To the design office,

I buy workshop equipment for the country's vocational colleges. We are about to tender for a six-axis industrial robot arm with a small air gripper, about 500 a year. Trainees will load machine tools with it and practise handling and welding paths.

It must carry 5 kg at the tool flange, gripper included, with the load's centre up to 100 mm ahead of the flange and 100 mm off its axis. Reach is 1,411 mm from the vertical axis to the wrist centre. Some colleges will put 12 kg of process equipment on the upper arm. It should repeat within ±0.1 mm, turn 270° about the vertical, and bend its wrist 100° either way with the gripper fitted. We need 120°/s on the three main axes and 300°/s on the wrist axes.

The colleges already own pedestals and tools. The pedestals have four M16 threads on a 260 mm square and two 10 mm dowels, 152 mm ahead of centre and 220 mm apart. Tools fit ISO 9409-1-40-4-M6. The controller is a separate lot; power, data and 6 bar air arrive at the base. Workshop cranes limit the complete arm to 150 kg.

It works indoors at 5 to 40 °C in coolant mist and grinding dust, to IP54. If power fails, it must hold its pose. Trainees will run the main axes into the ends of their travel at full speed. That must not write off a main body, and a college technician must be able to repair the arm and restore its position reference with hand tools.

Bids are judged on price. We aim at 16,000 euros for the arm without controller.

We assume a normal machine builder: machining, grinding, welding and painting in house, with suppliers of forgings, die and sand castings, extrusions, mouldings, gears, sheet work, heat treatment, electronics and cables.

# The design

**What the stretched arm asks**

The worst static case is the arm held out level. I divide the reach into a 180 mm forward offset of the shoulder, a 600 mm link and a 620 mm forearm that lies 120 mm above the elbow. This gives 180 + 600 + √(620² + 120²) = 1,411 mm.

My mass budget is 17 kg for the link, 28 kg for the elbow housing with its motors, and 15 kg for forearm and wrist. With 12 kg of equipment and 5 kg of load, the shoulder holds 9.81 × (17 × 0.30 + 28 × 0.62 + 15 × 1.10 + 12 × 0.67 + 5 × 1.47) = about 530 N m. The same sum about the elbow gives about 130 N m. At the wrist the load alone gives 5 × 9.81 × 0.237 = 11.6 N m about A4 or A5, and 4.9 N m about A6.

**Backlash chooses the reducers**

One arcminute at the base is 0.41 mm at full reach. A planetary gearbox with a few arcminutes of play can't meet ±0.1 mm, so it loses. I take cycloidal reducers for A1 to A3 and strain wave units for A4 to A6. They bring their own main bearings, so no joint needs a second large bearing pair.

| Axis | Motor | Ratio | Rated / peak, N m | Speed |
|---|---|---|---|---|
| A1 | 1.4 kW | 115 | 400 / 900 | 154°/s |
| A2 | 2 kW | 121 | 600 / 1,200 | 154°/s |
| A3 | 1 kW | 89 | 210 / 450 | 228°/s |
| A4 | 0.3 kW | 90 | 30 / 85 | 343°/s |
| A5 | 0.3 kW | 84 | 25 / 56 | 384°/s |
| A6 | 0.3 kW | 50 | 14 / 34 | 721°/s |

A2 is the tightest: 6.4 N m × 121 × 0.8 efficiency gives 620 N m, but the reducer's 600 governs, against 530. Its motor runs at 154 / 6 × 121 = 3,100 rpm of an allowed 4,500. A6 is the fastest, at 6,000 of 8,000 rpm.

**Cables through a turning base**

A motor on the A1 axis would be simplest, but it would block the way for the cables. A loop outside the column would snag on the pedestal. I set the A1 motor 100 mm to the side. Its pinion of 22 teeth drives a wheel of 78 on a hollow reducer, and a fixed tube of 44 mm bore carries the 30 mm loom up the axis. A riser on the column makes the straight length about 0.43 m, so ±155° twists the cables by 360° a metre. I specify torsion cable for 450° on 0.5 m, which is 900° a metre.

A2 and A3 need no hollow centre. Their motors lie on the axis, and the same pinion serves as a spline in the reducer. One pinion for three joints helps the price.

**One link, on one side**

A forked link would be stiffer, but it needs a second arm and a second bearing at both joints. I use a single link on the right, with motors entering from the left. The price decides this. The link then lies 105 + 49 = 154 mm from the arm's mid-plane, and 60 kg beyond it twist it with 60 × 9.81 × 0.154 = 90 N m. So its waist is a closed box, and the conduit runs through the hollow.

Twelve M10 screws hold the link to the A2 reducer. At about 40 kN each, a bare head would press 40,000 / 106 mm² = 377 MPa on the aluminium. A steel ring, 130 over 86 mm and 6.35 thick, brings that to about 76 MPa.

**Wrist motors behind the elbow**

Motors at the wrist would make a shorter drive. They would also load the elbow and send power cables across A4, which turns ±350°. I put all three, of one size, at the rear of the elbow housing. A4 has a belt. A5 and A6 run forward on two concentric shafts, turn through mitre gears into the forearm's sides, and reach the wrist by belts. The cost is more gears, and axes that turn one another, which the controller must compensate.

The gripper's air goes from a valve box on the elbow to a rotary union round the flange, so the hose does not wind up with A6.

**Full-speed hits**

At peak torque A2 presses its stop with 1,200 / 0.136 = 8.8 kN. A rigid pin would pass a full-speed hit on to the castings. A1 and A2 therefore have pins of soft S355 with a 20 mm stem, sunk in a well so that it has room to bend. With a lever of 33.5 mm the stem gives way at 345 × 20³ / 6 / 33.5 = 14 kN. Peak torque alone already brings its outer fibres to about 375 MPa, so a hard push may leave a slight set. This stays open: a 21 mm stem would stay below yield, if the castings bear it. A3 carries less energy and has a rigid 24 mm pin. All three wear polyurethane sleeves and stand 2.5° past the software limits.

**Castings at 500 a year**

Column, link, elbow housing, forearm and swing housing are hollow, and most hold grease or oil. Die casting can't form these closed rooms without loose cores, and its tools are dear at 500. Milling from solid wastes most of the block. I choose cored sand castings in A356-T6, with draft, stock on the milled faces, and core openings that later become seats or covered windows. Iron with the same walls would weigh about 2.6 times as much and break the crane limit. The base doesn't move, so it is ductile iron.

The A4 flange, two of the three bearing cartridges and the larger pulleys are turned aluminium. The tool flange and the third cartridge are steel. Shafts are steel, hardened where seals run. Sheet covers and steel plates are laser-cut. Motors, reducers, mitre gears, belts, bearings and seals are bought.

**Building and mending it**

The column, with its reducer and wheel, is lowered onto the base and bolted from below. Then come the A1 and A2 drives, link and elbow housing. The wrist drive is built on the bench and slides into the housing's nose as one unit. The belted motors enter 3 mm off their place, slide their open pulleys into the slack belts, and are drawn outward to tension them. Forearm, wrist, side belts and covers follow, then valve box, harness and tool.

Each of the five gear cases has a filler and a drain. To zero a main axis, a technician drops a 6 mm gauge pin through a bush into a notch. A4 and A5 have the same, A5's under a side cover; A6 has a pair of notches, reached once tool and union are off.

**Check**

- Load and reach: met on rated torque, 5 kg at 1,411 mm. The tilting load on the reducers' bearings is still to be confirmed with their suppliers.
- 12 kg on the upper arm: met on torque. Its fixing stays open: the valve box, which the gripper needs, occupies the four M6 threads on the roof. The box plate, now hidden under the box, must reach out past it and get threads for the equipment, and their load be worked out.
- Repeatability: to be tested. The A1 gear pair is the weak spot: (0.18 + 0.08) / 78 / 32.54 × 1,411 = 0.14 mm of play at full reach. Before release the reducers' lost motion and the play in the splines of A2 and A3 must be added to it, and the A1 motor's seat made adjustable to close the mesh.
- Turn about the vertical: met, 310° against 270°.
- Wrist bend with gripper: met, 110° against 100°. Beyond that, up to 130°, A6 must first turn the gripper aside. The tool hose also limits A4 to ±120°.
- Speeds: met, at least 154°/s on the main axes against 120°/s, and 343°/s on the wrist against 300°/s.
- Mass: met, 133 kg of 150, 6 of them estimated.
- Pedestal and tool patterns, supplies at the base: met, with a 260 mm square, dowels 152 mm ahead and 220 mm apart, and four M6 on a 40 mm circle.
- Holding pose: met. The A2 brake holds 12 × 121 = 1,450 N m against 530, and the other axes have more in hand.
- IP54: to be tested. The valve box can't hold it, as its lid has no gasket and its hose guide leaves 2 mm open round the hose. The valve and its plug are the only electrical parts inside, so I specify them to hold IP65 by themselves, with the plug screwed on. The box is only a splash guard, which drains through the open corners of its floor. Seals are still missing under the base and under the flanges of the wrist motors and the A4 reducer, and must be added before the test.
- 5 to 40 °C: to be tested.
- Full-speed hits and changing a bent pin with hand tools: to be tested, A3's rigid pin included. Its force on the castings has to be worked out first. A1's pin comes out only with the column lifted off, so it must be made removable from below. I have the cast stop lugs X-rayed on the first castings.
- Position reference with hand tools: met.
- Price: not costed; quotes against the 16,000 euros are needed before the bid. The single link, shared pinion, shared wrist motor and sand castings serve it.

Two more trade-offs stay. Ordinary robot cable will not survive the twist in the base, and the A4 and A5 motors slide only 0.7 mm each way, so a stretched belt is replaced.

design.py (build123d, millimetres) builds the pieces and their assembly, and ends with product, the parts list, where each made piece names the folder of its shop programs. Its other words: bodies: what moves as one, the first standing still; joins: how the copies of a body hold; joints: a tree, each at 0 in the pose drawn; couples: gears, screws, belts and cables; order: each copy with the way it comes from, and how far; show: about six seconds of the product at work; stands: false if it is held, hung or bolted down; mounted: what a wall, door or bench holds; carries: the load of its use; yearly: how many are made in a year; spec: the ratings, loads, sizes and flows of such a product; drives: what moves each axis; tools: tool points with their payload; harnesses: wires and cables with their ends, holds and runs, cut to length. Part 1 of 5:

FILE: design.py
"""Six-axis industrial robot arm, 5 kg payload, 1411 mm reach, with valve box, tool hose and gripper.

Pieces are drawn in the robot's own axes: X forward, Y to its left, Z up.
"""
import math
from collections import namedtuple
from functools import cache

from build123d import *


A2_X, A2_Z = 180, 400
LINK_LENGTH = 600
A4_Z = 120
WRIST_X = 620
FLANGE_X = 115
POSE = {"A1": 0, "A2": -99, "A3": 99, "A4": 0, "A5": 90, "A6": 0}
LIMITS = {"A1": (-155, 155), "A2": (-180, 65), "A3": (-15, 158), "A4": (-350, 350), "A5": (-130, 130), "A6": (-350, 350)}

# ---- Shop standards
DRAFT = 1.5
STOCK = 3
CORE_PRINT = 25
LEAD_IN = 0.5
PRESS = 0.03
PILOT_PLAY, LARGE_PILOT_PLAY = 0.03, 0.1
SHEET, PLATE, BEND_R = 1.9, 6.35, 2
GASKET, GASKET_SQUEEZED, SPONGE, SPONGE_SQUEEZED = 1, 0.8, 2, 1.4
CORD, CORD_GROOVE = 2, (1.6, 2.7)
FACE_CORD, FACE_GROOVE = 2.5, (1.9, 3.3)
PITCH = {3: 0.5, 4: 0.7, 5: 0.8, 6: 1, 8: 1.25, 10: 1.5}
CLEARANCE = {3: 3.4, 4: 4.5, 5: 5.5, 6: 6.6, 8: 9, 10: 11, 16: 18}
HEAD_D = {3: 5.5, 4: 7, 5: 8.5, 6: 10, 8: 13, 10: 16}
HEX_KEY = {3: 2.5, 4: 3, 5: 4, 6: 5, 8: 6, 10: 8}
Key = namedtuple("Key", "w length sunk")
KEY, SMALL_KEY = Key(3, 10, 1.8), Key(2, 10, 1.2)  # DIN 6885 A

# ---- Reducers and motors; a bolt circle is diameter, count, thread and first angle
Bolts = namedtuple("Bolts", "circle count m start", defaults=(0,))
Reducer = namedtuple("Reducer", "out_d out_bolts body_d body flange_d flange bolts in_d in_end bore in_bolts ratio")
R1 = Reducer(152, Bolts(116, 9, 10, 30), 182, (8, 70), 222, (30, 50), Bolts(204, 8, 10, 22.5), 74, 78, 53, Bolts(64, 6, 5), 32.54)
R2 = Reducer(135, Bolts(108, 12, 10, 15), 156, (5, 69), 183, (20, 44), Bolts(170, 16, 8, 11.25), 60, 66, 0, None, 121)
R3 = Reducer(94, Bolts(76, 8, 8, 22.5), 113, (5, 58), 133, (18, 36), Bolts(123, 16, 5, 11.25), 58, 66, 0, None, 89)
R4 = Reducer(76, Bolts(57, 12, 4, 15), 90, (3, 48.5), 115, (12, 21), Bolts(102, 12, 4, 15), 42, 54.5, 29, Bolts(35.5, 6, 3), 50)
R5 = Reducer(60, Bolts(42, 12, 3, 15), 72, (3, 29), 90, (21, 26), Bolts(82, 12, 3, 15), 32, 32, 14, Bolts(24, 4, 3, 45), 50)
R6 = Reducer(54, Bolts(40, 8, 3, 22.5), 64, (3, 29), 80, (21, 26), Bolts(74, 8, 3, 22.5), 32, 32, 14, Bolts(24, 4, 3, 45), 50)
Motor = namedtuple("Motor", "frame flange length spigot bolts shaft_d shaft_length socket_d socket_way")
M1 = Motor(130, 12, 175, 110, Bolts(145, 4, 8, 45), 22, 50, 24, 1)
M2 = Motor(130, 12, 185, 110, Bolts(145, 4, 8, 45), 22, 50, 24, -1)
M3 = Motor(110, 10, 190, 80, Bolts(115, 4, 6, 45), 22, 50, 24, 1)
M4 = Motor(55, 7, 125, 40, Bolts(63, 4, 4, 45), 10, 30, 18, 0)
SPIGOT_H, KEY_W, KEY_TOP, WASHER = 3, 6, 13.8, (9, 28, 3)

# ---- Base and connector box
BASE_W, BASE_H, BASE_CORNER, BASE_WALL = 324, 76, 26, 8
FOOT_PITCH, FOOT_H, FOOT_POCKET_D = 260, 26, 44
BASE_RIB_X, BASE_RIB_W, BASE_RIB_PROUD = -32, 12, 3
NECK_D, A1_FACE_Z, NECK_PLATE = 176, 110, 16
BASE_BACK_X, BASE_WINDOW, BASE_WINDOW_Z = -159, (140, 44), 39
BASE_CLIP = (-88, 26, 46)
BASE_COVER_D, BASE_COVER_Z, BASE_COVER_BOLTS = 298, 7, Bolts(284, 3, 4)
BOX_BACK_X, BOX_W, BOX_Z, BOX_WALL = -262, 216, (4, 72), 7
BOX_SCREWS = [(y, z) for y in (-80, 80) for z in (-18, 4)]
BOX_LID_SCREWS = [(x, y) for x in (-252, -200) for y in (-99, 99)]
BOX_LID_Z = BOX_Z[1] + SPONGE_SQUEEZED  # the lid lies on soft closed-cell sponge, which follows its bow between the screws
BOARD_SIZE, BOARD_T, BOARD_AT, BOARD_PITCH = (72, 168), 1.6, (-214, 0, 17), (62, 158)
RESOLVER_PLUG_PITCH, DATA_PLUG_AT = 21.5, (-6, -73)
MOTOR_SOCKET_AT, MOTOR_SOCKET_CUT, MOTOR_SOCKET_PITCH = (30, 41.5), (112, 35), (130, 32)
DATA_SOCKET_AT, AIR_INLET_AT, EARTH_AT = (-77, 48), (-51, 52), (-112, -52, 58)
TUBE_D, TUBE_BORE, TUBE_TOP, TUBE_COLLAR = 50, 44.45, 224, 55
SUMP_D, SUMP_DEPTH, A1_DRAIN_Y, A1_DRAIN_Z, DRAIN_D = 86, 3, 37.5, 61, 9

# ---- Column
SKIRT_D, SKIRT_Z, DECK_D, DECK_Z = 316, (82, 96), 254, 226
SHOULDER_R, BOSS_Y, HORN_Y, HORN_WALL = 108, (-102, 18), (-96, 13), 9
CAP_AT, CAP_BOSS_R, CAP_Y, CAP_D, CAP_BORE = (-58, 150), 50, -148, 84, 54
CAP_BOLTS = Bolts(70, 4, 4, 45)
HORN = [(A2_X, A2_Z, SHOULDER_R - 8), (-62, 158, 54), (62, 134, 28), (236, 150, -138)]
OUTLET_AT, OUTLET_D, OUTLET_BOLTS = (38, 280), 46, Bolts(60, 4, 4, 45)
A1_MOTOR_Y, A1_MOTOR_Z = 100, 234
PAD_ROOM_W, PAD_ROOM_REACH, PAD_ROOM_Z = 100, 60, (196, 209)  # hollows the outer corners of the motor's pad, below its threads
A1_SEAL = (TUBE_D, 65, 8)
A1_SEAL_Z, FACE_RING_BORE = 211, 92
WELL_Z, WELL_MOUTH, WELL_BOLTS = 234, [(0, 0, 36), (-34, -8, 34)], Bolts(57, 4, 4, 45)
RISER_Z, RISER_D, RISER_SPIGOT, RISER_HEAD = (248, 498), 51, (48, 20), 7
GEAR_MODULE, PINION_TEETH, WHEEL_TEETH = 2, 22, 78
# Pilots, seats and the pinion's hardening move the A1 mesh by 0.23 at most, which takes 0.17 of its backlash. In the splines of A2 and A3
# the pinion floats further than the two pilots can shift it
PINION_BACKLASH, WHEEL_BACKLASH, SPLINE_CLEARANCE = 0.18, 0.08, 0.2
A1_PLUG_AT, A2_PLUG_AT, A3_PLUG_AT = (-76, 28), (-31, -39, 100), (23, -42)
A3_DRAIN_AT, COLUMN_EARTH_AT = (-80, -32), (98, 56, 213)
# Threads for three eye bolts DIN 580 M10, which come out once the robot is bolted down. It is lifted, and stands unbolted,
# folded to A2 -150 and A3 150
LIFTING_EYES = [(-98, -56, 210), (-98, 56, 210), (A2_X, -15, A2_Z + SHOULDER_R)]

# ---- Link arm: X from A2 to A3, Z outward from its joint faces
LINK_Y, LINK_PILOT, MOTOR_FACE_Y, MOTOR_WALL = -105, 3, -10, 24
LINK_HUB_R, LINK_WAIST, LINK_WALL, LINK_FLOOR = (105, 76), (60, 52), 10, 20
LINK_BACK = [(-125, 36), (0, 58), (126, 98), (474, 98), (590, 56), (700, 32)]
TUNNEL = (135, 485)
LINK_CLIP_X, LINK_CLIP_Y, LINK_CLIP_Z = (112, 502), (13, 0), 48

# ---- Arm housing: origin on A3
ELBOW_R, ELBOW_TOP = 91, 77
BELLY_AT, BELLY_R, BELLY_Y = (4, -32), 80, (-71, 12)
CASE_X, CASE_Y, CASE_Z = (86, 134), (-152, 118), (52, 188)
SPINE_X, SPINE_W = (45, 172), 80
NOSE_D, NOSE_X, A4_FACE_X = 134, 188, 192
POSTS = [(x, y) for x in (60, 156) for y in (-22, 22)]
POST_D, POST_H = 20, 22
# Three windows in the belt case's roof: x, x, y, y and corner radius. The bridges between them tie the nose to the spine's walls
BELT_WINDOWS = [(98, 122, -126, -52, 11.5), (84, 122, -17, 17, 12), (98, 122, 52, 96, 11.5)]
BELT_LID_SCREWS = [(110, -135), (110, 106)]
BRACKET_SCREWS, ARM_EARTH_AT = [(0, -48), (0, -22)], (-44, -29)

# ---- Forearm and wrist: origin on A4 above A3
RING_D, RING_X, RING_BOLTS, RING_SPIGOT, FOREARM_RING_BORE = 156, (190, 202, 214), Bolts(141, 8, 5, 22.5), 80, 85
FOREARM_R, SIDE_Y, FORK_GAP, FORK_X, CORE_HOLE_D = 62, 51, 86, 503, 40
COVER_X, COVER_R, COVER_H, COVER_WALL = 290, 57, 27, 4
COVER_SCREW_R, COVER_SEAT = 50, 13
SWING_HUB_D, SWING_NOSE_D, SWING_INNER_Y = 80, 82, 23
SWING_BEARING, PIVOT_SEAL, SWING_FACE_Y, PIVOT_END_Y = (50, 65, 7), (50, 68, 8), 41, 22
BULKHEAD_X, FOREARM_PLUG_X, SWING_PLUG_Y = (372, 378), 296, -4
CARRIER_T = 7

# ---- Wrist drive: belts are pulley teeth, pulley teeth, belt teeth
BELT_PITCH, BELT_W, BELT_LAND, BELT_BACK = 5, 9, 0.57, 1.1
Tooth = namedtuple("Tooth", "height r edge_r")  # HTD 5M, to JB/T 7512: a round, two flared flanks, and a radius where they meet the land
GROOVE, BELT_TOOTH, FLARE = Tooth(2.16, 1.56, 0.48), Tooth(2.06, 1.49, 0.43), 7
A4_BELT, A5_BELT, A5_SIDE_BELT, A6_SIDE_BELT = (20, 36, 70), (20, 24, 54), (20, 28, 158), (20, 20, 133)
A4_BELT_X, A5_BELT_X, SIDE_BELT_Y = 115, 102, 66.5
PULLEY_HUB, PULLEY_RIM, PULLEY_FACE, PULLEY_FLANGE_D, PULLEY_RECESS, RECESS_D = 4, 1, 10, 35, 4, 15
# The A4 and A5 belts are guided by a flange at the back of the motor's pulley and one at the front of the driven pulley. The motor's pulley is open
# at the front and slides into the slack belt: the motor comes in MOTOR_INBOARD nearer to A4, until it stands MOTOR_SHORT off its face
MOTOR_INBOARD, MOTOR_SHORT = 3, 5
MITRE_MODULE, MITRE_TEETH, MITRE_FACE, MITRE_BACK, MITRE_KEY = 1.5, 24, 8, 34, 23
SHAFT_D, INNER_TIP_D, OUTER_SHAFT_D, OUTER_SHAFT_BORE = 10, 8, 17, 12.7
END_M, END_THREAD, END_WASHER, SHIM = 3, 9, (3.2, 14, 2), (8, 14, 0.5)
OUTER_SHAFT_STOCK, INNER_SHAFT_STOCK = 19.05, 11.112
B6000, B6003, B6803, NEEDLE = (10, 26, 8), (17, 35, 10), (17, 26, 5), (10, 14, 10)
CROSS_SEAL, OUTER_SEAL, INNER_SEAL = (15, 24, 5), (18, 30, 7), (10, 14, 3)
CARTRIDGE_Y, CARTRIDGE_D, CARTRIDGE_BOLTS = (31, 56), 72, Bolts(62, 4, 4, 45)
COUPLING_X, TUBE_PULLEY_X = (60, 87), 88
# The side belts' pulleys stand IDLER_TAKE_UP closer than the belts ask: 3.4 of slack with the idler off, against 0.6 of tolerance in a belt's length
# An idler bends its belt backward, and is as large as the small pulleys
LEVER_PIVOT, LEVER_LENGTH, LEVER_ANGLES, IDLER_D, IDLER_TAKE_UP = (424, -30), 32, (147, 154), 32, 1.7

# ---- Stops and zeroing bushes
# A sleeve meets its lug OVERRUN past the axis's limit. A3 has a rigid pin. A1 and A2, which carry up to 260 J, have crash pins: the stem bears
# the drive's peak torque (9 kN), but bends in its well at 13 to 18 kN, by about 20 degrees from full speed. Its shank then presses 96 MPa
# on the casting, which stays whole; pin and sleeve are driven out and renewed
OVERRUN = 2.5
CRASH_SHANK, CRASH_COLLAR, CRASH_STEM, CRASH_WELL, CRASH_BOSS_R = (32, 50), (36, 2), (20, 4), (38, 24), 28  # diameter and length; the stem's root radius
STOP_D, STOP_SHANK, STOP_BODY_D, STOP_BOSS_R, STOP_SLEEVE, STOP_HEAD = 24, 36, 26, 20, (25, 42, 28), (28, 2)
CRASH_SLEEVE, CRASH_DEPTH = (CRASH_STEM[0] - 1, 32, 28), CRASH_WELL[1] + CRASH_SHANK[1]
A1_STOP_R, A1_STOP_Z, A1_LUG_R = 121, 82, 114
A2_STOP_AT, A3_STOP_AT, ELBOW_LUG_Y = (133, -32), (-121, -30), (-101, -70)
A5_BUFFER, A5_BUFFER_X, A5_PIN = (11.5, 50, 32), WRIST_X - 86.5, (12, 100)
A1_ZERO_AT, A2_ZERO_AT, A3_ZERO_AT, A4_ZERO_R, A5_ZERO_R = (-94, 144), (-114, 30), (-29, -80), 64.5, 46
BUSH_D, BUSH_BORE, BUSH_H, WRIST_BUSH_H, BUSH_HEAD = 10, 6, 14, 9, 2

# ---- Valve box, hoses and tool
VALVE_BOX, VALVE_BOX_X = (280, 200, 116), 67
CONDUIT_D, TOOL_HOSE_D, HOLDER_BORE, LOOM_D = 35, 26, 28, 30
RAIL_X, RAIL_SECTION, RAIL_SCREWS_X, HOLDERS_X = (310, 495), (57.15, 15.875), (330, 460), (372, 420)
CLAMP_W, CLAMP_H, CLAMP_T, CLAMP_PITCH, CLAMP_MOUTH = 56, 27, 22, 40, 5
TOOL_PLATE_D, TOOL_PLATE_T, TOOL_PLATE_X, TOOL_PLATE_W = 76, 15, 52, 44
GRIPPER, GRIPPER_PITCH, JAW_Y, JAW_STROKE = (28, 50, 62), 30, 12, 5
GRIPPER_PINION_D = 6
# With this tool the controller lets A5 past 110 only while A6 has turned the gripper aside of the forearm, and keeps A4 within 120, for the hose
GRIPPER_ASIDE = {"A6": -90}
# The tool hose ends beside the wrist on a rotary union, not on the gripper, so that A5 and A6 keep their ranges
UNION_D, UNION_COLLAR, UNION_PORT_X, UNION_BOLTS = 84, 12, 104, Bolts(64, 2, 3, 90)
UNION_BLOCK, UNION_SCREWS_Y, UNION_OUTLET_ANGLE, FITTING_D, HOSE_LEAN = (38, 63, -10, 15), (51, 59), 38, 8, 40
TOOL_BOLTS = Bolts(40, 4, 6, 45)  # ISO 9409-1-40-4-M6
TOOL_RIM_D, TOOL_RECESS_D, TOOL_DOWEL_D = 50, 25, 6


# ======== Geometry in common
UP = (Align.CENTER, Align.CENTER, Align.MIN)
DOWN = (Align.CENTER, Align.CENTER, Align.MAX)
WAYS = {"+X": (1, 0, 0), "-X": (-1, 0, 0), "+Y": (0, 1, 0), "-Y": (0, -1, 0), "+Z": (0, 0, 1), "-Z": (0, 0, -1)}
MIDDLE = [(0, 0)]


def facing(way, x=0, y=0, z=0):
    """The plane through a point that looks along one of the six ways."""
    return Plane((x, y, z), WAYS["+Y" if "X" in way else "+X"], WAYS[way])


def polar(r, angle):
    return r * math.cos(math.radians(angle)), r * math.sin(math.radians(angle))


def circle_of(bolts):
    return [polar(bolts.circle / 2, bolts.start + 360 * k / bolts.count) for k in range(bolts.count)]


def corners_of(w, h):
    return [(-w / 2, -h / 2), (w / 2, -h / 2), (w / 2, h / 2), (-w / 2, h / 2)]


def wrap(circles, grow=0):
    """The outline of a band drawn counter-clockwise round circles (x, y, r); a negative radius hollows it."""
    rounds = [(Vector(x, y), r + grow) for x, y, r in circles]
    pairs = list(zip(rounds, rounds[1:] + rounds[:1]))
    normals = [math.degrees(math.atan2((b - a).Y, (b - a).X) - math.acos((ra - rb) / (b - a).length)) for (a, ra), (b, rb) in pairs]
    with BuildSketch() as band:
        with BuildLine():
            for ((a, ra), (b, rb)), before, after in zip(pairs, normals[-1:] + normals, normals):
                sweep = (after - before) % 360 - (360 if ra < 0 else 0)
                ThreePointArc(*[a + polar(ra, before + part * sweep) for part in (0, 0.5, 1)])
                Line(a + polar(ra, after), b + polar(rb, after))
        make_face()
    return band.sketch


def outline(*corners):
    """A polygon of corners (x, y) or (x, y, radius)."""
    with BuildSketch() as sketch:
        with BuildLine():
            Polyline([corner[:2] for corner in corners], close=True)
        make_face()
        for x, y, radius in (corner for corner in corners if len(corner) == 3):
            fillet(sketch.vertices().sort_by_distance((x, y, 0))[0], radius)
    return sketch.sketch


def oblong(x0, x1, y0, y1, radius):
    return outline((x0, y0, radius), (x1, y0, radius), (x1, y1, radius), (x0, y1, radius))


def disc(x, y, radius):
    with BuildSketch() as sketch:
        with Locations((x, y)):
            Circle(radius)
    return sketch.sketch


def drafted(sketch, up, down=0, edge=0, plane=Plane.XY, draft=DRAFT):
    """A sketch on the parting plane, drawn up and down with draft; the far edges are rounded."""
    halves = []
    for height, side in ((up, 1), (down, -1)):
        if height:
            with BuildPart() as half:
                extrude(sketch, amount=height, dir=(0, 0, 1), taper=draft)
                if edge:
                    fillet(half.faces().sort_by(Axis.Z)[-1].edges(), edge)
            halves.append(half.part if side > 0 else half.part.mirror(Plane.XY))
    with BuildPart() as slab:
        add(halves)
    return plane * slab.part


def spun(plane, *corners):
    """A body of revolution about the plane's normal, from corners (r, height) or (r, height, radius)."""
    with BuildPart() as body:
        revolve(Plane.XZ * outline(*corners), Axis.Z)
    return plane * body.part


# ======== Machined features; each lies on a plane that looks toward the tool
Flat = namedtuple("Flat", "plane w h stock corner", defaults=(0,))
Seat = namedtuple("Seat", "plane d depth cored fit in_line", defaults=(0, False, False))  # in line: finished through the seat opposite
Drilled = namedtuple("Drilled", "plane spots d depth sunk reamed blind", defaults=(None, False, False))
Tapped = namedtuple("Tapped", "plane spots m depth through pitch", defaults=(False, None))
Notch = namedtuple("Notch", "plane spots d")
RingGroove = namedtuple("RingGroove", "plane bore")
Keyseat = namedtuple("Keyseat", "plane key")


def tap_drill(tapped):
    """Diameter and depth of the hole under a thread."""
    pitch = tapped.pitch or PITCH[tapped.m]
    return round(tapped.m - pitch + 0.01, 1), tapped.depth + (0 if tapped.through else 3 * pitch)


def machine(cuts):
    """Takes the features out of the piece that is being built."""
    for cut in cuts:
        if isinstance(cut, Flat):
            area = oblong(-cut.w / 2, cut.w / 2, -cut.h / 2, cut.h / 2, cut.corner) if cut.corner else outline(*corners_of(cut.w, cut.h))
            extrude(cut.plane * area, amount=cut.stock, dir=cut.plane.z_dir, mode=Mode.SUBTRACT)
        elif isinstance(cut, Seat):
            r = cut.d / 2
            mouth = [(r, -LEAD_IN), (r + LEAD_IN, 0)] if cut.fit else [(r, 0)]
            add(spun(cut.plane, (0, 0), (0, -cut.depth), (r, -cut.depth), *mouth), mode=Mode.SUBTRACT)
        elif isinstance(cut, Keyseat):
            extrude(cut.plane * wrap([(0, side * (cut.key.length - cut.key.w) / 2, cut.key.w / 2) for side in (-1, 1)]), amount=cut.key.sunk, dir=-cut.plane.z_dir, mode=Mode.SUBTRACT)
        elif isinstance(cut, RingGroove):
            depth, width = FACE_GROOVE
            add(spun(cut.plane, *[((cut.bore + FACE_CORD) / 2 + r, z) for r, z in corners_of(width, 2 * depth)]), mode=Mode.SUBTRACT)
        else:
            with Locations([cut.plane.location * Pos(*spot) for spot in cut.spots]):
                if isinstance(cut, Notch):
                    Cone(0, cut.d / 2, cut.d / 2, align=DOWN, mode=Mode.SUBTRACT)
                elif isinstance(cut, Tapped):
                    Cylinder(cut.m / 2, cut.depth, align=DOWN, mode=Mode.SUBTRACT)
                    if not cut.through:
                        d, depth = tap_drill(cut)
                        Cylinder(d / 2, depth, align=DOWN, mode=Mode.SUBTRACT)
                else:
                    Cylinder(cut.d / 2, cut.depth, align=DOWN, mode=Mode.SUBTRACT)
                    if cut.sunk:
                        Cylinder(cut.sunk[0] / 2, cut.sunk[1], align=DOWN, mode=Mode.SUBTRACT)


def port(plane, stock, depth):
    """Spot face, thread and passage for a screw plug DIN 908 M10 x 1."""
    thread = [Tapped(plane, MIDDLE, 10, depth, True, 1)] if depth < 20 else [Tapped(plane, MIDDLE, 10, 10, pitch=1), Drilled(plane, MIDDLE, DRAIN_D, depth)]
    return [Seat(plane.offset(stock), 20, stock), *thread]


def pilot(d):
    """The spigot that slides into a seat: bored up to 100 across, milled above."""
    return d - (LARGE_PILOT_PLAY if d > 100 else PILOT_PLAY)


def pitch_r(teeth):
    return teeth * BELT_PITCH / (2 * math.pi)


def centres(belt):
    """The distance between the pulleys of a belt."""
    r1, r2, span = pitch_r(belt[0]), pitch_r(belt[1]), belt[2] * BELT_PITCH / 2
    for _ in range(20):
        slant = math.asin((r2 - r1) / span)
        span = (belt[2] * BELT_PITCH - math.pi * (r1 + r2) - 2 * slant * (r2 - r1)) / (2 * math.cos(slant))
    return round(span, 1)


A4_MOTOR_Y, A5_MOTOR_Y = -centres(A4_BELT), centres(A5_BELT)
A5_CROSS_X, A6_CROSS_X = (WRIST_X - centres(belt) + IDLER_TAKE_UP for belt in (A5_SIDE_BELT, A6_SIDE_BELT))
OUTPUT_Y = LINK_Y - LINK_PILOT
A1_SEAT_Z = A1_FACE_Z + R1.flange[1]
A5_FACE_Y = SIDE_Y - R5.flange[0]
A6_FACE_X = FLANGE_X - 11
A6_SEAT_X = A6_FACE_X - R6.flange[1]
SWING_END_X = A6_SEAT_X - CARRIER_T
RAIL_Z = FOREARM_R - 2


def ring_bore(motor):
    """Bore of the O-ring under a motor's flange."""
    return motor.spigot + 8


def clip_reach(d):
    """From a P-clip's screw to the middle of its loop: sideways, and up."""
    return d / 2 + 10.5, d / 2 + 2.5


# ======== Base
BASE_PARTING, FEET = Plane.XY.offset(-STOCK), corners_of(FOOT_PITCH, FOOT_PITCH)


def stop_boss(plane, height):
    """The boss that carries a stop pin"""
    return spun(plane, (0, 0), (STOP_BOSS_R + 2, 0), (STOP_BOSS_R, height, 3), (0, height))


def crash_boss(plane, height, wall):
    """The cored boss that carries a crash pin, and runs into the wall beside it"""
    bore = CRASH_SHANK[0] / 2 - STOCK
    with BuildPart() as boss:
        add(drafted(wrap([(0, 0, CRASH_BOSS_R), (*wall, CRASH_BOSS_R)]), height, edge=3, draft=1))
        Cone(bore - 1.5, bore, height, align=UP, mode=Mode.SUBTRACT)
    return plane * boss.part


def crash_seat(plane, clear=0):
    """Well and bore of a crash pin whose sleeve begins on the plane, so far clear of the casting."""
    return Drilled(plane.offset(-clear), MIDDLE, CRASH_SHANK[0], CRASH_DEPTH - clear + 4, sunk=(CRASH_WELL[0], CRASH_WELL[1] - clear), reamed=True)


def stop_lug(pin, sleeve, turned, way, reach, tip, root, proud=2.3):
    """The lug that a stop pin meets square on, when it is turned one way to its limit and on. It reaches past the pin, is so thick
    at tip and root, and stands proud at the parting by its draft"""
    r = math.hypot(*pin)
    angle = turned + way * OVERRUN + math.degrees(math.atan2(pin[1], pin[0]) + way * math.asin(sleeve[1] / 2 / r))
    corners = [(r - 50, -way * proud), (r + reach, -way * proud, 7), (r + reach, way * tip, 7), (r - 50, way * root)]
    return outline(*[(*tuple(Vector(x, y).rotate(Axis.Z, angle))[:2], *radius) for x, y, *radius in corners[::way]])


@cache
def base_skin():
    half, neck, top = BASE_W / 2, NECK_D / 2, A1_FACE_Z + 4 + STOCK
    with BuildPart() as skin:
        add(drafted(oblong(-half - 1.5, half, -half, half, BASE_CORNER), BASE_H + STOCK, edge=5, plane=BASE_PARTING))
        add(spun(Plane.XY, (0, BASE_H - 4), (neck + 3, BASE_H - 4), (neck, top, 3), (0, top)))
        fillet(skin.edges().filter_by(GeomType.CIRCLE).filter_by(lambda e: abs(e.arc_center.Z - BASE_H) < 0.01 and e.radius > neck), 5)
        rib = oblong(BASE_RIB_X - BASE_RIB_W / 2, BASE_RIB_X + BASE_RIB_W / 2, -half - BASE_RIB_PROUD, half + BASE_RIB_PROUD, 5)  # stands proud of both sides
        add(drafted(rib, BASE_H - STOCK, edge=2, plane=BASE_PARTING))
        for x, y in FEET:  # wells for the floor bolts
            add(spun(facing("+Z", x, y), (0, FOOT_H + 2), (FOOT_POCKET_D / 2 - 2, FOOT_H + 2, 3), (FOOT_POCKET_D / 2, BASE_H + 1), (0, BASE_H + 1)), mode=Mode.SUBTRACT)
    return skin.part


@cache
def base_core():
    neck, ceiling = NECK_D / 2, A1_FACE_Z - NECK_PLATE - STOCK
    inner, lug = BASE_W / 2 - BASE_WALL - 1, (FOOT_PITCH - FOOT_POCKET_D) / 2 - BASE_WALL
    quarter = [(inner, lug, 8), (lug, lug, 28), (lug, inner, 8)]
    room = outline(*[(x * c - y * s, x * s + y * c, r) for c, s in ((1, 0), (0, 1), (-1, 0), (0, -1)) for x, y, r in quarter])
    with BuildPart() as core:
        add(drafted(room, BASE_H - BASE_WALL + STOCK, CORE_PRINT, 4, BASE_PARTING, 2))
        add(spun(Plane.XY, (0, 0), (neck - 8, 0), (neck - 12, ceiling, 5), (0, ceiling)))
        for x, y, z in (BASE_CLIP, EARTH_AT):  # bosses for the loom's clip and the earth screw
            add(spun(facing("+Z", x, y), (0, z - 2), (10, z - 2, 2), (12, BASE_H - 4), (0, BASE_H - 4)), mode=Mode.SUBTRACT)
        add(crash_boss(facing("-Z", A1_STOP_R, 0, A1_STOP_Z), CRASH_DEPTH, (8, 0)), mode=Mode.SUBTRACT)
        rib = oblong(-10, 10, A1_DRAIN_Y - 9, inner + 6, 5)  # holds the drain
        add(drafted(rib, 0, ceiling - A1_DRAIN_Z + 11, 3, Plane.XY.offset(ceiling + 1)), mode=Mode.SUBTRACT)
        for x, y in circle_of(BASE_COVER_BOLTS):  # ribs for the cover's screws
            add(drafted(wrap([(x, y, 8), (1.3 * x, 1.3 * y, 6)]), 0, BASE_H - BASE_COVER_Z, plane=Plane.XY.offset(BASE_H - 2)), mode=Mode.SUBTRACT)
    return core.part


FOOT_SEATS = [Seat(facing("+Z", x, y, FOOT_H + 2), 32, 2) for x, y in FEET]
A1_DRAIN = facing("+Y", 0, BASE_W / 2 - 4, A1_DRAIN_Z)
A1_DRAIN_WAY = Drilled(A1_DRAIN, MIDDLE, DRAIN_D, A1_DRAIN.origin.Y - A1_DRAIN_Y, blind=True)
BASE_CUTS = [
    Flat(facing("-Z"), BASE_W + 8, BASE_W + 8, STOCK),
    *[Seat(facing("-Z", x, y, A1_FACE_Z - NECK_PLATE - STOCK), d, STOCK) for spots, d in ((MIDDLE, TUBE_COLLAR + 2), (circle_of(R1.out_bolts), 19)) for x, y in spots],
    Drilled(facing("-Z"), [(FOOT_PITCH / 2 + 22, side * (FOOT_PITCH / 2 - 20)) for side in (-1, 1)], 10, 12, reamed=True, blind=True),
    Drilled(facing("-Z"), FEET, CLEARANCE[16], FOOT_H + 2),
    *[Seat(facing("-Z", *boss).offset(2), 24, 2) for boss in (BASE_CLIP, EARTH_AT)],
    *[Tapped(facing("-Z", *boss), MIDDLE, 6, 11) for boss in (BASE_CLIP, EARTH_AT)],
    *[Seat(facing("-Z", x, y, BASE_COVER_Z - 2), 18, 2) for x, y in circle_of(BASE_COVER_BOLTS)],
    Tapped(facing("-Z", z=BASE_COVER_Z), circle_of(BASE_COVER_BOLTS), 4, 8),
    Flat(facing("+Z", z=A1_FACE_Z + 4), NECK_D + 4, NECK_D + 4, STOCK),
    Seat(facing("+Z", z=A1_FACE_Z + 4), R1.out_d, 4, fit=True),
    Seat(facing("+Z", z=A1_FACE_Z), TUBE_D, NECK_PLATE + 1, fit=True),
    Drilled(facing("+Z", z=A1_FACE_Z), circle_of(R1.out_bolts), CLEARANCE[10], NECK_PLATE),
    Notch(facing("+Z", z=BASE_H), [A1_ZERO_AT], 4),
    Flat(facing("-X", BASE_BACK_X, 0, BASE_H / 2), BASE_W, BASE_H + 4, STOCK + 2),
    Flat(facing("-X", BASE_BACK_X + 12, 0, BASE_WINDOW_Z), *BASE_WINDOW, 12, 10),
    Tapped(facing("-X", BASE_BACK_X, 0, BASE_WINDOW_Z), BOX_SCREWS, 5, 10, through=True),
    crash_seat(facing("+Z", A1_STOP_R, 0, A1_STOP_Z), A1_STOP_Z - BASE_H),
    Seat(facing("+Z", z=A1_FACE_Z), SUMP_D, SUMP_DEPTH, TUBE_D - 2),
    Drilled(facing("+Z", 0, A1_DRAIN_Y, A1_FACE_Z - SUMP_DEPTH), MIDDLE, DRAIN_D + 1, A1_FACE_Z - SUMP_DEPTH - A1_DRAIN_Z + 5, blind=True),
    *port(A1_DRAIN, STOCK, 30),
    RingGroove(facing("+Z", z=A1_FACE_Z), FACE_RING_BORE),
]


def make_base():
    with BuildPart() as base:
        add(base_skin())
        add(base_core(), mode=Mode.SUBTRACT)
        machine([*BASE_CUTS, *FOOT_SEATS, A1_DRAIN_WAY])
    return base.part


BOARD_SCREWS = [(BOARD_AT[0] + x, y) for x, y in corners_of(*BOARD_PITCH)]
BOX_MIDDLE, BOX_LENGTH = (BOX_BACK_X + BASE_BACK_X) / 2, BASE_BACK_X - BOX_BACK_X
BOX_PARTING = Plane.XY.offset(BOX_Z[1] + 2)


@cache
def connector_box_skin():
    return drafted(oblong(BOX_BACK_X - 3.5, BASE_BACK_X + 3.5, -BOX_W / 2, BOX_W / 2, 10), 0, BOX_Z[1] + 2 - BOX_Z[0], 4, BOX_PARTING)


@cache
def connector_box_core():
    floor, half = BOX_Z[0] + 6, BOX_W / 2
    with BuildSketch() as room:
        add(oblong(BOX_BACK_X + BOX_WALL - 1, BASE_BACK_X - BOX_WALL, BOX_WALL - half, half - BOX_WALL, 6))
        with Locations(BOX_LID_SCREWS):
            Circle(7, mode=Mode.SUBTRACT)
        fillet(room.vertices().filter_by(lambda v: min(math.dist((v.X, v.Y), screw) for screw in BOX_LID_SCREWS) < 7.01), 5)
    with BuildPart() as core:
        add(drafted(room.sketch, 0, BOX_Z[1] + 2 - floor, 3, BOX_PARTING))
        for x, y in BOARD_SCREWS:
            add(drafted(disc(x, y, 4.2), BOARD_AT[2] + 2.5 - floor, plane=Plane.XY.offset(floor - 1), draft=3), mode=Mode.SUBTRACT)
        add(drafted(oblong(BOX_MIDDLE - 30, BOX_MIDDLE + 30, 35 - half, half - 35, 8), CORE_PRINT, plane=BOX_PARTING, draft=5))
    return core.part


BOARD_THREADS = Tapped(facing("+Z", z=BOARD_AT[2]), BOARD_SCREWS, 3, 8)
CONNECTOR_BOX_CUTS = [
    Flat(facing("+Z", BOX_MIDDLE, 0, BOX_Z[1]), BOX_LENGTH + 10, BOX_W + 4, 2),
    *[Seat(facing("+Z", x, y, BOARD_AT[2] + 1.5), 9, 1.5) for x, y in BOARD_SCREWS],
    Tapped(facing("+Z", z=BOX_Z[1]), BOX_LID_SCREWS, 4, 8.5),
    Flat(facing("+Z", BASE_BACK_X - 14, 0, BOARD_AT[2]), 18, BOX_W - 18, BOX_Z[1] - BOARD_AT[2], 8.5),
    Flat(facing("+X", BASE_BACK_X, 0, BASE_WINDOW_Z), BOX_W, BASE_H, 4),
    Flat(facing("+X", BASE_BACK_X - 9, 0, BASE_WINDOW_Z + 1), BASE_WINDOW[0], BASE_WINDOW[1] - 2, 9, 10),
    Drilled(facing("+X", BASE_BACK_X, 0, BASE_WINDOW_Z), [(y, -z) for y, z in BOX_SCREWS], CLEARANCE[5], 5),
    Flat(facing("-X", BOX_BACK_X, 0, BASE_WINDOW_Z), BOX_W, BASE_H, 4),
    Flat(facing("-X", BOX_BACK_X + 9, *MOTOR_SOCKET_AT), *MOTOR_SOCKET_CUT, 9, 4),
    Tapped(facing("-X", BOX_BACK_X, *MOTOR_SOCKET_AT), corners_of(*MOTOR_SOCKET_PITCH), 4, 9),  # heavy-duty housing, size 24 B
    Tapped(facing("-X", BOX_BACK_X, *DATA_SOCKET_AT), MIDDLE, 20, 8, through=True, pitch=1.5),
    Tapped(facing("-X", BOX_BACK_X, *AIR_INLET_AT), MIDDLE, 12, 8, through=True, pitch=1),
]


def make_connector_box():
    with BuildPart() as box:
        add(connector_box_skin())
        add(connector_box_core(), mode=Mode.SUBTRACT)
        machine([*CONNECTOR_BOX_CUTS, BOARD_THREADS])
    return box.part


# ======== Column, parted on its middle plane
@cache
def column_skin():
    rim, deck, (low, high) = SKIRT_D / 2, DECK_D / 2, SKIRT_Z
    with BuildPart() as skin:
        add(spun(Plane.XY.rotated((0, 0, 90)), (0, low - 14), (rim, low + 2, 3), (rim, high, 3), (rim - 9, high + 2, 4), (deck, DECK_Z - 10, 22), (0, DECK_Z + 4)))
        add(drafted(wrap(HORN, 2), -HORN_Y[0], HORN_Y[1], 12, Plane.XZ))
        add(drafted(disc(A2_X, A2_Z, SHOULDER_R + 3), STOCK - BOSS_Y[0], BOSS_Y[1], 5, Plane.XZ))
        for limit, way in zip(LIMITS["A2"], (1, -1)):
            add(drafted(stop_lug(A2_STOP_AT, CRASH_SLEEVE, -limit, way, 20, 52, 40), STOCK - BOSS_Y[0], HORN_Y[1] - 5, 3, facing("-Y", A2_X, 0, A2_Z)))
        pad = M1.frame / 2 + 7
        add(drafted(oblong(-pad, pad, A1_SEAT_Z + 20, A1_MOTOR_Z + 6, 16), 0, A1_MOTOR_Y + pad, 10, Plane.XZ))
        add(drafted(disc(*CAP_AT, CAP_BOSS_R + 3), STOCK - CAP_Y, edge=4, plane=Plane.XZ))
        x, y = A1_ZERO_AT  # ear for the zeroing bush
        add(drafted(oblong(x - 15, x + 15, low - 2, high + 8, 6), 0, y + 12, 3, Plane.XZ))
    return skin.part


def boss_core(plane, reducer, motor, prints=30):
    """The room through a joint's boss, along Y: reducer on the right, motor on the left."""
    seat, flange, body = OUTPUT_Y + reducer.flange[1], reducer.flange_d / 2 - 2, reducer.body_d / 2 - STOCK
    spigot, recess, right = motor.spigot / 2 - STOCK, motor.bolts.circle / 2 + 11, BOSS_Y[0] - STOCK
    return spun(plane, (0, right - prints), (flange - prints / 10, right - prints), (flange, right), (flange, seat - STOCK, 3), (body, seat - STOCK),
                (body, MOTOR_FACE_Y - MOTOR_WALL, 4), (spigot, MOTOR_FACE_Y - MOTOR_WALL), (spigot, MOTOR_FACE_Y + STOCK), (recess, MOTOR_FACE_Y + STOCK, 3),
                (recess, BOSS_Y[1]), (recess - prints / 10, BOSS_Y[1] + prints), (0, BOSS_Y[1] + prints))


def boss_cuts(x, z, reducer, motor):
    """Seats and threads of a joint's boss; the motor's seat is finished in line with the reducer's."""
    seat, recess = OUTPUT_Y + reducer.flange[1], motor.bolts.circle + 26
    return [
        Seat(facing("-Y", x, BOSS_Y[0], z), reducer.flange_d + 2, seat - BOSS_Y[0], reducer.body_d - 8),
        Seat(facing("-Y", x, seat, z), reducer.body_d, reducer.body[1] - reducer.flange[1] + 2, reducer.body_d - 8, fit=True),
        Tapped(facing("-Y", x, seat, z), circle_of(reducer.bolts), reducer.bolts.m, reducer.bolts.m + 10),
        Seat(facing("+Y", x, BOSS_Y[1], z), recess, BOSS_Y[1] - MOTOR_FACE_Y, motor.spigot - 8),
        Seat(facing("+Y", x, MOTOR_FACE_Y, z), motor.spigot, MOTOR_WALL + 1, motor.spigot - 8, fit=True, in_line=True),
        Tapped(facing("+Y", x, MOTOR_FACE_Y, z), circle_of(motor.bolts), motor.bolts.m, motor.bolts.m + 7),
        RingGroove(facing("+Y", x, MOTOR_FACE_Y, z), ring_bore(motor)),
    ]


@cache
def column_cores():
    """Skirt, gear chamber, cable well and the horn's hollow as one core; the shoulder's as another."""
    rim, seat, body, roof = SKIRT_D / 2, A1_SEAT_Z - STOCK, R1.body_d / 2 - STOCK, A1_SEAL_Z - 1
    with BuildSketch() as horn_room:
        add(wrap(HORN, -HORN_WALL))
        add(disc(A2_X, A2_Z, SHOULDER_R - 2), mode=Mode.SUBTRACT)
        add(outline((-rim, 0), (rim + 8, 0), (DECK_D / 2, DECK_Z - 6), (-rim, DECK_Z - 6)), mode=Mode.SUBTRACT)
        fillet(horn_room.vertices(), 8)
    with BuildPart() as main:
        for (x, z), d, end in ((OUTLET_AT, OUTLET_D, 135), (CAP_AT, CAP_BORE - 6, 180)):
            add(spun(facing("-Y", x, 0, z), (0, 60), (d / 2 + 1, 60), (d / 2 - 1, end), (0, end)))
        Cylinder(R1.flange_d / 2 + 6, roof, align=UP, mode=Mode.SUBTRACT)
        add(drafted(horn_room.sketch, -HORN_Y[0] - 2 * HORN_WALL + HORN_Y[1], edge=4, plane=Plane.XZ.offset(HORN_WALL - HORN_Y[1]), draft=1))
        extrude(Plane.XY.offset(WELL_Z) * wrap(WELL_MOUTH), amount=A2_Z + 16 - WELL_Z, dir=(0, 0, 1))
        add(spun(Plane.XY, (0, roof), (44, roof), (42, WELL_Z - 3, 3), (32, WELL_Z - 3, 2), (31, RISER_Z[0], 2), (0, RISER_Z[0])), mode=Mode.SUBTRACT)  # boss for seal and riser
        add(spun(Plane.XY, (0, 40), (rim - 16, 54), (rim - 17, SKIRT_Z[1] + 4), (rim - 29, seat, 6), (body, seat), (body, roof - 2, 8),
                 (TUBE_D / 2 + 3, roof - 2), (TUBE_D / 2 + 3, TUBE_TOP + 2.5), (21, TUBE_TOP + 2.5), (21, RISER_Z[0] + 1), (0, RISER_Z[0] + 1)))
        face = LIMITS["A1"][1] + OVERRUN + math.degrees(math.asin(CRASH_SLEEVE[1] / 2 / A1_STOP_R))
        flank = [(*polar(A1_LUG_R, face), 3), (*polar(A1_STOP_R + 12, face), 14), polar(rim - 8, face - 9)]
        lug = outline((-A1_LUG_R, 0, 40), *flank, (-rim, 0), *[(x, -y, *radius) for x, y, *radius in reversed(flank)])  # stop lug, square to the pin's way
        add(drafted(lug, CRASH_SLEEVE[2], plane=Plane.XY.offset(SKIRT_Z[0] + 4), edge=2), mode=Mode.SUBTRACT)
        backing = outline((-rim, SKIRT_Z[0] + 4), (-A1_LUG_R - 16, SKIRT_Z[0] + 4, 3), (-A1_LUG_R - 6, seat + 1), (-rim, seat + 1))  # spreads its load over the skirt
        extrude(Plane.XZ * backing, amount=rim / 2, both=True, mode=Mode.SUBTRACT)
        half, (floor, ceiling) = PAD_ROOM_W / 2, PAD_ROOM_Z
        add(spun(facing("+Z", 0, A1_MOTOR_Y), (0, 169), (28, 169, 4), (28, floor), (half, floor, 5), (half, 220, 5), (0, 220)))
        add(drafted(oblong(-half - 1, half + 1, floor - 1, ceiling, 5), 0, PAD_ROOM_REACH, 3, Plane.XZ.offset(-A1_MOTOR_Y), 0.5))
    return main.part, boss_core(facing("+Y", A2_X, 0, A2_Z), R2, M2)


RIM_Z = SKIRT_Z[0] + 3
OUTLET = facing("-Y", OUTLET_AT[0], HORN_Y[0] + 1, OUTLET_AT[1])
A1_FILLER = facing("+Z", *A1_PLUG_AT, DECK_Z - 8)
A2_PORTS = [facing(way, A2_X + side * A2_PLUG_AT[0], A2_PLUG_AT[1], A2_Z + side * A2_PLUG_AT[2]) for way, side in (("+Z", 1), ("-Z", -1))]
# Bored in one set-up with the A1 reducer's seat; the A1 motor's seat is placed from it
RISER_SEAT = Seat(facing("-Z", z=TUBE_TOP + 2.5), RISER_SPIGOT[0], RISER_Z[0] - TUBE_TOP - 2, RISER_SPIGOT[0] - 8, fit=True)

COLUMN_CUTS = [
    Flat(facing("-Y", A2_X - 24, BOSS_Y[0], A2_Z - 24), 2 * SHOULDER_R + 51, 2 * SHOULDER_R + 51, STOCK),
    *boss_cuts(A2_X, A2_Z, R2, M2),
    Seat(OUTLET.offset(1), OUTLET_BOLTS.circle + 13, 1, OUTLET_D - 4),
    Tapped(OUTLET, circle_of(OUTLET_BOLTS), 4, 12, through=True),
    Notch(facing("-Y", A2_X, BOSS_Y[0], A2_Z), [(-A2_ZERO_AT[1], A2_ZERO_AT[0])], 4),
    Seat(facing("-Y", CAP_AT[0], CAP_Y - STOCK, CAP_AT[1]), CAP_D + 2, STOCK, CAP_BORE - 10),
    Seat(facing("-Y", CAP_AT[0], CAP_Y, CAP_AT[1]), CAP_BORE, 6, CAP_BORE - 10, fit=True),
    Tapped(facing("-Y", CAP_AT[0], CAP_Y, CAP_AT[1]), circle_of(CAP_BOLTS), 4, 8),
    Flat(facing("-Z", z=RIM_Z), SKIRT_D + 10, SKIRT_D + 4, 8),
    Seat(facing("-Z", z=A1_SEAT_Z - STOCK), R1.flange_d + 4, STOCK, R1.body_d - 8),
    Seat(facing("-Z", z=A1_SEAT_Z), R1.body_d, R1.body[1] - R1.flange[1] + 2, R1.body_d - 8, fit=True),
    Seat(facing("-Z", z=A1_SEAL_Z - STOCK), A1_SEAL[1], A1_SEAL[2] + STOCK, TUBE_D, fit=True),
    RISER_SEAT,
    Tapped(facing("-Z", z=A1_SEAT_Z), circle_of(R1.bolts), 10, 23),
    Flat(facing("+Z", 0, A1_MOTOR_Y + 6, A1_MOTOR_Z), M1.frame + 24, M1.frame + 16, 8, 9),
    Seat(facing("+Z", 0, A1_MOTOR_Y, A1_MOTOR_Z), M1.spigot, SPIGOT_H + 1, fit=True),
    Seat(facing("+Z", 0, A1_MOTOR_Y, A1_MOTOR_Z - SPIGOT_H - 1), 54, 12),
    Tapped(facing("+Z", 0, A1_MOTOR_Y, A1_MOTOR_Z), circle_of(M1.bolts), 8, 15),
    RingGroove(facing("+Z", 0, A1_MOTOR_Y, A1_MOTOR_Z), ring_bore(M1)),
    *port(A1_FILLER, A1_MOTOR_Z - DECK_Z + 14, 16),
    Drilled(facing("-Z", *A1_ZERO_AT, RIM_Z), MIDDLE, BUSH_D, 20, reamed=True),
    *[cut for plane in A2_PORTS for cut in port(plane, 10, 36)],
    *[cut for eye, stock in zip(LIFTING_EYES, (12, 12, 4)) for cut in (Seat(facing("+Z", *eye).offset(stock), 26, stock), Tapped(facing("+Z", *eye), MIDDLE, 10, 19))],
    Seat(facing("+Z", *COLUMN_EARTH_AT).offset(8), 32, 8),
    Tapped(facing("+Z", *COLUMN_EARTH_AT), MIDDLE, 6, 11),
]


def make_column():
    with BuildPart() as column:
        add(column_skin())
        for core in column_cores():
            add(core, mode=Mode.SUBTRACT)
        machine(COLUMN_CUTS)
    return column.part


# ======== Link arm, parted on its joint faces
LINK_STOPS = [A2_STOP_AT, (LINK_LENGTH + A3_STOP_AT[0], A3_STOP_AT[1])]


def link_plan(inset=0):
    """Two hubs that flow into a tapering waist."""
    with BuildSketch() as plan:
        for x, r in zip((0, LINK_LENGTH), LINK_HUB_R):
            add(disc(x, 0, r - inset))
        low, high = (w - inset for w in LINK_WAIST)
        add(outline((0, -low), (LINK_LENGTH, -high), (LINK_LENGTH, high), (0, low)))
        fillet(plan.vertices().filter_by(lambda v: abs(v.Y) > 1), 170 + inset)
    return plan.sketch


def link_side(inset=0):
    """The back that rises from both hubs over the cable tunnel."""
    first, *bends, last = [(x, z - inset) for x, z in LINK_BACK]
    return Plane.XZ * outline((first[0], -20), (last[0], -20), last, *[(x, z, 160) for x, z in reversed(bends)], first)


@cache
def link_skin():
    parting = Plane.XY.offset(-STOCK)
    with BuildPart() as skin:
        add(drafted(link_plan(), 110, plane=parting))
        extrude(link_side(), amount=120, both=True, mode=Mode.INTERSECT)
        back = skin.faces().filter_by(lambda face: face.normal_at().Z > 0.5)
        fillet([edge for edge in back.edges() if abs(edge.center().Y) > 1 or not 0 < edge.center().X + 50 < LINK_LENGTH + 90], 9)
        for x, y, toward in ((*A2_ZERO_AT, (20, -5)), (LINK_LENGTH + A3_ZERO_AT[0], A3_ZERO_AT[1], (7, 21))):  # ears for the zeroing bushes
            add(drafted(wrap([(x, y, 11), (x + toward[0], y + toward[1], 16)]), BUSH_H + STOCK, edge=3, plane=parting))
    return skin.part


@cache
def link_core():
    """The tunnel and the open pocket over each hub."""
    with BuildPart() as core:
        add(drafted(link_plan(LINK_WALL + 2), 100, plane=Plane.XY.offset(LINK_WALL), draft=1))
        extrude(link_side(LINK_WALL - 1), amount=120, both=True, mode=Mode.INTERSECT)
        with Locations((sum(TUNNEL) / 2, 0, 0)):
            Box(TUNNEL[1] - TUNNEL[0] + 10, 300, 300, mode=Mode.INTERSECT)
        for x0, x1 in ((-150, TUNNEL[0] + 4), (TUNNEL[1] - 4, LINK_LENGTH + 150)):
            with BuildSketch(mode=Mode.PRIVATE) as pocket:
                add(link_plan(LINK_WALL + 1))
                add(outline((x0, -150), (x1, -150), (x1, 150), (x0, 150)), mode=Mode.INTERSECT)
                fillet(pocket.vertices().filter_by(lambda v: min(abs(v.X - x0), abs(v.X - x1)) < 0.01), 9)
            add(drafted(pocket.sketch, 104, plane=Plane.XY.offset(LINK_FLOOR + 2), draft=1.2))
        for x in LINK_CLIP_X:  # bulkheads that carry the conduit's clips
            extrude(Plane.XZ * outline((x - 13, 0), (x + 13, 0), (x + 9, LINK_CLIP_Z + 2), (x - 9, LINK_CLIP_Z + 2)), amount=120, both=True, mode=Mode.SUBTRACT)
        add(crash_boss(facing("+Z", *LINK_STOPS[0]), CRASH_DEPTH + 15, (0, -CRASH_BOSS_R)), mode=Mode.SUBTRACT)
        add(stop_boss(facing("+Z", *LINK_STOPS[1]), STOP_SHANK + 10), mode=Mode.SUBTRACT)
    return core.part


LINK_BUSHES = [A2_ZERO_AT, (LINK_LENGTH + A3_ZERO_AT[0], A3_ZERO_AT[1])]
LINK_CLIP_SCREWS, LINK_EARTH_AT = [(x, y + clip_reach(CONDUIT_D)[0]) for x, y in zip(LINK_CLIP_X, LINK_CLIP_Y)], (LINK_CLIP_X[1], -31)
LINK_CUTS = [
    Flat(facing("-Z", 275), 830, 220, STOCK),
    *[Seat(facing("-Z", x), reducer.out_d, LINK_PILOT, fit=True) for x, reducer in ((0, R2), (LINK_LENGTH, R3))],
    *[Drilled(facing("-Z", x, 0, LINK_PILOT), circle_of(bolts), CLEARANCE[bolts.m], LINK_FLOOR) for x, bolts in ((0, R2.out_bolts), (LINK_LENGTH, R3.out_bolts))],
    Drilled(facing("-Z"), [(x, -y) for x, y in LINK_BUSHES], BUSH_D, BUSH_H, sunk=(14, BUSH_HEAD), reamed=True),
    crash_seat(facing("-Z", *LINK_STOPS[0])),
    Drilled(facing("-Z", *LINK_STOPS[1]), MIDDLE, STOP_D, STOP_SHANK + 1.5, reamed=True, blind=True),
    *[Seat(facing("+Z", x, 0, LINK_FLOOR + 2), bolts.circle + HEAD_D[bolts.m] + 7, 2) for x, bolts in ((0, R2.out_bolts), (LINK_LENGTH, R3.out_bolts))],
    *[Flat(facing("+Z", x, y, LINK_CLIP_Z), 30, width, 3, 9) for x, y, width in zip(LINK_CLIP_X, (23, 0), (51, 78))],
    Tapped(facing("+Z", z=LINK_CLIP_Z), [*LINK_CLIP_SCREWS, LINK_EARTH_AT], 6, 12),
]


def make_link_arm():
    with BuildPart() as link:
        add(link_skin())
        add(link_core(), mode=Mode.SUBTRACT)
        machine(LINK_CUTS)
    return link.part


# ======== Arm housing, parted on its middle plane
ELBOW_NECK = [(0, 0, ELBOW_R + 2), (98, 58, 30)]


@cache
def arm_housing_skin():
    top, nose = CASE_Z[1] + 5, NOSE_D / 2
    with BuildSketch() as boss:
        add(wrap(ELBOW_NECK))
        add(stop_lug(A3_STOP_AT, STOP_SLEEVE, LIMITS["A3"][0], -1, 18, 18, 38))
        add(outline((-150, ELBOW_TOP + 5), (150, ELBOW_TOP + 5), (150, 150), (-150, 150)), mode=Mode.SUBTRACT)
        fillet(boss.vertices().filter_by(lambda v: v.Y > ELBOW_TOP + 4 or v.X < -30 and abs(math.hypot(v.X, v.Y) - ELBOW_R - 2) < 0.01), 13)
    with BuildPart() as skin:
        add(drafted(boss.sketch, STOCK - BOSS_Y[0], BOSS_Y[1], 4, Plane.XZ))
        add(drafted(stop_lug(A3_STOP_AT, STOP_SLEEVE, LIMITS["A3"][1], 1, 14, 60, 60, 0.5), ELBOW_LUG_Y[1] - ELBOW_LUG_Y[0], edge=3, plane=facing("-Y", y=ELBOW_LUG_Y[1])))
        add(drafted(disc(*BELLY_AT, BELLY_R), -BELLY_Y[0], BELLY_Y[1], 6, Plane.XZ))
        add(drafted(oblong(CASE_X[0] - 5, CASE_X[1] + 1, CASE_Z[0], top, 14), -CASE_Y[0], CASE_Y[1], 8, Plane.XZ, 1.1))
        add(drafted(oblong(SPINE_X[0] - 3.5, SPINE_X[1], ELBOW_TOP - 8, top - 1, 8), SPINE_W / 2, SPINE_W / 2, 6, Plane.XZ))
        add(spun(facing("+X", z=A4_Z), (0, 120), (nose - 3, 120), (nose - 6, 150, 30), (nose, 166, 20), (nose, NOSE_X + 2, 3), (0, NOSE_X + 8)))
    return skin.part


@cache
def arm_housing_cores():
    """Belt case, neck and nose as one core; the elbow's as another."""
    (x0, x1, right, *_), (back, _, _, half, _), (*_, left, _) = BELT_WINDOWS
    x, top = (x0 + x1) / 2, CASE_Z[1] + 2
    seat, body, flange = A4_FACE_X - R4.flange[1] + STOCK, R4.body_d / 2 - STOCK, R4.flange_d / 2 - 2
    with BuildPart() as main:
        for start, up, down in ((x0, -right, left), (back, half, half)):  # one print over all windows
            add(drafted(oblong(start - 3, x1 + 3, A4_Z, top + CORE_PRINT + 8, 6), up + 1, down + 1, 0, Plane.XZ, 1.1))
        split(bisect_by=Plane.XY.offset(top))
        for window in BELT_WINDOWS:
            extrude(Plane.XY.offset(A4_Z) * oblong(*window), amount=top + 1 - A4_Z, dir=(0, 0, 1))
        add(drafted(oblong(CASE_X[0] + 7, CASE_X[1] - 7, CASE_Z[0] + 10, CASE_Z[1] - 14, 8), -CASE_Y[0] - 9, CASE_Y[1] - 9, 4, Plane.XZ, 0.5))
        add(drafted(outline((79, -24, 5), (119, 44, 8), (119, 80), (97, 80), (97, 66), (46, 66, 5), (79, 30, 40)), -BOSS_Y[0] - 10, BOSS_Y[1] - 10, 0, Plane.XZ, 0.5))
        add(drafted(oblong(SPINE_X[0] + 12, x, A4_Z - 30, A4_Z + 46, 8), SPINE_W / 2 - 9, SPINE_W / 2 - 9, 4, Plane.XZ))
        add(spun(facing("+X", z=A4_Z), (0, 12), (17, 14), (17, x), (body, x), (body, seat), (flange, seat, 2), (flange, NOSE_X + 35), (0, NOSE_X + 41)))
    return main.part, boss_core(facing("+Y"), R3, M3)


def elbow_lug_core():
    """The loose core behind the front stop lug, which stops short of the parting."""
    with BuildPart() as core:
        add(drafted(oblong(92, 165, 2, 76, 8), -ELBOW_LUG_Y[1], 10, plane=Plane.XZ))
        add(arm_housing_skin(), mode=Mode.SUBTRACT)
    return core.part


A3_FILLER, A3_DRAIN = facing("+Z", *A3_PLUG_AT, ELBOW_TOP), facing("-X", A3_DRAIN_AT[0], A3_PLUG_AT[1], A3_DRAIN_AT[1])
WRIST_MOTORS = {"A4": (CASE_X[0], A4_MOTOR_Y), "A5": (CASE_X[0], A5_MOTOR_Y), "A6": (SPINE_X[0], 0)}
COUPLING_SCREWS_X = (COUPLING_X[0] + 7, COUPLING_X[1] - 6)
ARM_HOUSING_CUTS = [
    Flat(facing("-Y", -29, BOSS_Y[0], -5), 222, 190, STOCK, 9),  # out over the tip of the rear stop lug, which sweeps the link's face
    Flat(facing("-Y", 98, BOSS_Y[0], -14), 76, 134, STOCK, 9),
    *boss_cuts(0, 0, R3, M3),
    Notch(facing("-Y", y=BOSS_Y[0]), [(-A3_ZERO_AT[1], A3_ZERO_AT[0])], 4),
    Flat(facing("+Z", 108, -17, CASE_Z[1]), 140, 276, 5),
    Flat(facing("+Z", -19, -41, ELBOW_TOP), 86, 130, 5, 9),
    Tapped(facing("+Z", z=CASE_Z[1]), POSTS, 6, 12),
    Tapped(facing("+Z", z=CASE_Z[1]), BELT_LID_SCREWS, 4, 9.5),
    Drilled(facing("+Z", z=CASE_Z[1]), [(COUPLING_SCREWS_X[0], 0)], 6, 24),  # way for the driver to the set screw over the A6 motor's key
    Tapped(facing("+Z", z=ELBOW_TOP), BRACKET_SCREWS, 5, 12),
    Tapped(facing("+Z", z=ELBOW_TOP), [ARM_EARTH_AT], 6, 11),
    *port(A3_FILLER, 5, 32),
    *port(A3_DRAIN, 11, 42),
    Flat(facing("+X", NOSE_X, 0, A4_Z), NOSE_D + 4, NOSE_D + 4, 5),
    Notch(facing("+X", NOSE_X, 0, A4_Z - A4_ZERO_R), MIDDLE, 3),
    Seat(facing("+X", NOSE_X, 0, A4_Z), R4.flange_d + 2, NOSE_X - A4_FACE_X + R4.flange[1], R4.body_d - 8),
    Seat(facing("+X", A4_FACE_X - R4.flange[1], 0, A4_Z), R4.body_d, R4.body[1] - R4.flange[1] + 1.5, R4.body_d - 8, fit=True),
    Tapped(facing("+X", A4_FACE_X - R4.flange[1], 0, A4_Z), circle_of(R4.bolts), 4, 9),
    *[cut for x, y in WRIST_MOTORS.values() for cut in (
        Flat(facing("-X", x, y, A4_Z), M4.frame + 3, M4.frame + 3, 6, 7),
        Seat(facing("-X", x, y, A4_Z), M4.spigot + (2 if y else 0), 14, 0 if y else 30, fit=True, in_line=not y),  # belted motors slide 0.7 each way in their flange holes
        Tapped(facing("-X", x, y, A4_Z), circle_of(M4.bolts), 4, 13, through=True))],
]


def make_arm_housing():
    with BuildPart() as housing:
        add(arm_housing_skin())
        for core in arm_housing_cores():
            add(core, mode=Mode.SUBTRACT)
        machine(ARM_HOUSING_CUTS)
    return housing.part


# ======== Forearm, parted on the plane of A4 and A5
def crowned(x, half_w, half_h, corner_y, corner_z):
    """A section of four arcs across X."""
    with BuildSketch(Plane.YZ.offset(x)) as section:
        with BuildLine():
            for s in (1, -1):
                ThreePointArc((s * corner_y, s * corner_z), (0, s * half_h), (-s * corner_y, s * corner_z))
                ThreePointArc((-s * corner_y, s * corner_z), (-s * half_w, 0), (-s * corner_y, -s * corner_z))
        make_face()
    return section.sketch


FOREARM_SECTION = (SIDE_Y + 6, FOREARM_R, SIDE_Y + 1.5, COVER_R)
# The neck is full enough at its corners for the side faces to clean up under the whole of the cover gaskets
FOREARM_NECK = [(RING_X[2] - 2, 53, 53, 37.5, 37.5), (232, 55, 55, 47, 43), (256, 57, 58.5, 53.5, 51), (COVER_X - 4, *FOREARM_SECTION)]
# The side walls thicken steadily toward the flange, and feed the cartridges' bosses from its gate
FOREARM_ROOM = [(RING_X[2] + 4, 37, 37, 26.2, 26.2), (240, 40, 47, 37, 39), (COVER_X - 4, 44, 55, 43, 51)]


@cache
def forearm_skin():
    ring, (_, face, back) = RING_D / 2, RING_X
    with BuildPart() as skin:
        loft([crowned(*row) for row in FOREARM_NECK])
        extrude(crowned(*FOREARM_NECK[-1]), amount=WRIST_X - FOREARM_NECK[-1][0], dir=(1, 0, 0))
        revolve(crowned(WRIST_X, *FOREARM_SECTION).face().split(Plane.XY), Axis((WRIST_X, 0, 0), (0, 1, 0)), 180)
        add(spun(facing("+X"), (0, face - 9), (ring, face - 2), (ring, back + 1, 2), (56, back + 3, 4), (50, back + 18), (0, back + 18)))
    return skin.part
